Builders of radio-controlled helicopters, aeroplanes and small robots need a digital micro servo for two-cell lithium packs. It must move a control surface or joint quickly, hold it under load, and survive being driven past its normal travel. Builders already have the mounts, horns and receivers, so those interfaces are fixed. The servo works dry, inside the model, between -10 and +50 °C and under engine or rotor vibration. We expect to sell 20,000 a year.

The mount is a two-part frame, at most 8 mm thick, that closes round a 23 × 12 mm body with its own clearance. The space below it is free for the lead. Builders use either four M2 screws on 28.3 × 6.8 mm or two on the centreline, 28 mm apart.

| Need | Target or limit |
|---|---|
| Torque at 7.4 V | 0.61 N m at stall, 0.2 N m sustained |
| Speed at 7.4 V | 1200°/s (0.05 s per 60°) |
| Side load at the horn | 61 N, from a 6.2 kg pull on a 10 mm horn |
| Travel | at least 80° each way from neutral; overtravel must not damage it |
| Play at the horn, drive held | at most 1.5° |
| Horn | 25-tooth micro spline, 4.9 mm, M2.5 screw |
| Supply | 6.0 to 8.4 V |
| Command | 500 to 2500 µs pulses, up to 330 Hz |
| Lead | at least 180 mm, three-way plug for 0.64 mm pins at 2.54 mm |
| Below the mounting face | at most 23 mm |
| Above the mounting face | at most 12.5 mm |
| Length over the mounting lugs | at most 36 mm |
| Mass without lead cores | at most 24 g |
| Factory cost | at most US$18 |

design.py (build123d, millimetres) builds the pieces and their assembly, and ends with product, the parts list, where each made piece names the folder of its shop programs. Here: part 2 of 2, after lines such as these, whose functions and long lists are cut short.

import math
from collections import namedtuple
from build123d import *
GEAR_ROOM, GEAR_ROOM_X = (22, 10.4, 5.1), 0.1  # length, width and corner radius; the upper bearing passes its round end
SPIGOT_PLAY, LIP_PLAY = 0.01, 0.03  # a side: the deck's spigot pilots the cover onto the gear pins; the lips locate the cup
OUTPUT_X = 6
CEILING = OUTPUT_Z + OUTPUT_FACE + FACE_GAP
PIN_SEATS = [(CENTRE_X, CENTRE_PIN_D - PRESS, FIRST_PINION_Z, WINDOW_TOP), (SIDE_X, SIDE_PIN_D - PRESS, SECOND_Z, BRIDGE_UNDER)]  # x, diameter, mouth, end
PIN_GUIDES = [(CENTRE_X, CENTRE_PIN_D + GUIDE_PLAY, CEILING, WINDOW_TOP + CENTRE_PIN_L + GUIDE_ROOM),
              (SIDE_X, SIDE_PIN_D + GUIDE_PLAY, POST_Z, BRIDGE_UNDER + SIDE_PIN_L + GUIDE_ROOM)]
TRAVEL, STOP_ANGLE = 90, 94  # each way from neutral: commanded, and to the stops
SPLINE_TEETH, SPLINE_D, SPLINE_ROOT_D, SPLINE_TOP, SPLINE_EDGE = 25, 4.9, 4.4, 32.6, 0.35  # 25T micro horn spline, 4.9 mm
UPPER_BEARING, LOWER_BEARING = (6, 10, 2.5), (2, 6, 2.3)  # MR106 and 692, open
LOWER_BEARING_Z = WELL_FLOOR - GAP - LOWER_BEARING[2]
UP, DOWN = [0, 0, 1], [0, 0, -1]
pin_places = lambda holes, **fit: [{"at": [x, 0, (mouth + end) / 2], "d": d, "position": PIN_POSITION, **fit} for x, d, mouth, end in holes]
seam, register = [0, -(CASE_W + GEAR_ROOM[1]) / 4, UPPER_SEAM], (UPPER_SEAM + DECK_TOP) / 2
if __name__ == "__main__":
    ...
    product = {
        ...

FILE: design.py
        "order": [
            {"put": ["Middle case-1"]},
            {"put": ["Lower bearing outer ring-1", "Lower bearing inner ring-1"], "from": UP, "travel": 8},
            {"put": ["Centre pin-1", "Side pin-1"], "from": UP, "travel": 6},
            {"group": "motor", "steps": [{"put": ["Motor can-1", "Motor cap-1", "Motor rotor-1"]}, {"put": ["Motor pinion-1"], "from": UP, "travel": 4}]},
            {"put": ["@motor"], "from": DOWN, "travel": 16},
            {"group": "first gear", "steps": [{"put": ["First wheel-1"]}, {"put": ["First pinion-1"], "from": UP, "travel": 3}]},
            {"group": "second gear", "steps": [{"put": ["Second wheel-1"]}, {"put": ["Second pinion-1"], "from": UP, "travel": 3}]},
            {"group": "third gear", "steps": [{"put": ["Third wheel-1"]}, {"put": ["Third pinion-1"], "from": UP, "travel": 3}]},
            # The gears go onto the standing pins, each in full view. Pins and teeth get lithium grease with PTFE, NLGI 2.
            *[{"put": [f"@{stage} gear"], "from": UP, "travel": 10} for stage in ("first", "second", "third")],
            {"put": ["Output gear-1"], "from": UP, "travel": 15},
            # The cover meets the journal and the spigot first, and these lead it onto the pins.
            {"group": "cover", "steps": [{"put": ["Gear cover-1"]},
                                         {"put": ["Upper bearing outer ring-1", "Upper bearing inner ring-1"], "from": DOWN, "travel": 10}]},
            {"put": ["@cover"], "from": UP, "travel": 15},
            # With the servo upside down in a nest, the sensor is pushed onto the stub, flat to flat, and screwed down where the stub holds it.
            {"put": ["Potentiometer body-1", "Potentiometer rotor-1"], "from": DOWN, "travel": 12},
            {"put": ["Potentiometer screw-1", "Potentiometer screw-2"], "from": DOWN, "travel": 12},
            # The lead is threaded through the grommet and all eight wires are soldered before the board is stuck in
            {"group": "cup", "steps": [{"put": ["Bottom cup-1"]}, {"put": ["Insulating film-1"], "from": UP, "travel": 10},
                                       {"put": ["Board-1"], "from": UP, "travel": 10}, {"put": ["Grommet-1"], "from": UP, "travel": 6}]},
            {"put": ["@cup"], "from": DOWN, "travel": 10},
            {"put": [f"Case screw-{k}" for k in (1, 2, 3, 4)], "from": UP, "travel": 28},
            {"put": ["Plug housing-1", "Plug contact-1", "Plug contact-2", "Plug contact-3"], "from": UP, "travel": 35},  # it comes crimped on the lead
            {"put": ["Twist tie-1"], "in_place": "tied"},
        ],
        "show": [
            {"move": {"output": TRAVEL}, "seconds": 1.2},
            {"move": {"output": -TRAVEL}, "seconds": 2},
            {"move": {"output": 45}, "seconds": 1},
            {"move": {"output": -45}, "seconds": 0.8},
            {"move": {"output": 0}, "seconds": 1},
        ],
        "tolerances": {
            "Middle case": {"datums": [seam, [OUTPUT_X, 0, LOWER_BEARING_Z + LOWER_BEARING[2] / 2], [0, SPIGOT_PLAY - GEAR_ROOM[1] / 2, register]],
                            "features": pin_places(PIN_SEATS, size="H7")},
            "Gear cover": {"datums": [seam, [OUTPUT_X, 0, CEILING + UPPER_BEARING[2] / 2], [0, -GEAR_ROOM[1] / 2, register]],
                           "features": pin_places(PIN_GUIDES)},
        },
        "spec": {"grams": 22.0, "volts": 7.4, "mates": [["Output gear-1", "M2.5"]],
                 "loads": [{"joint": "output", "newton_metres": 0.61},
                           {"on": "Output gear-1", "newtons": 61, "way": [0, 1, 0], "at": [OUTPUT_X, 0, SPLINE_TOP]}]},
    }
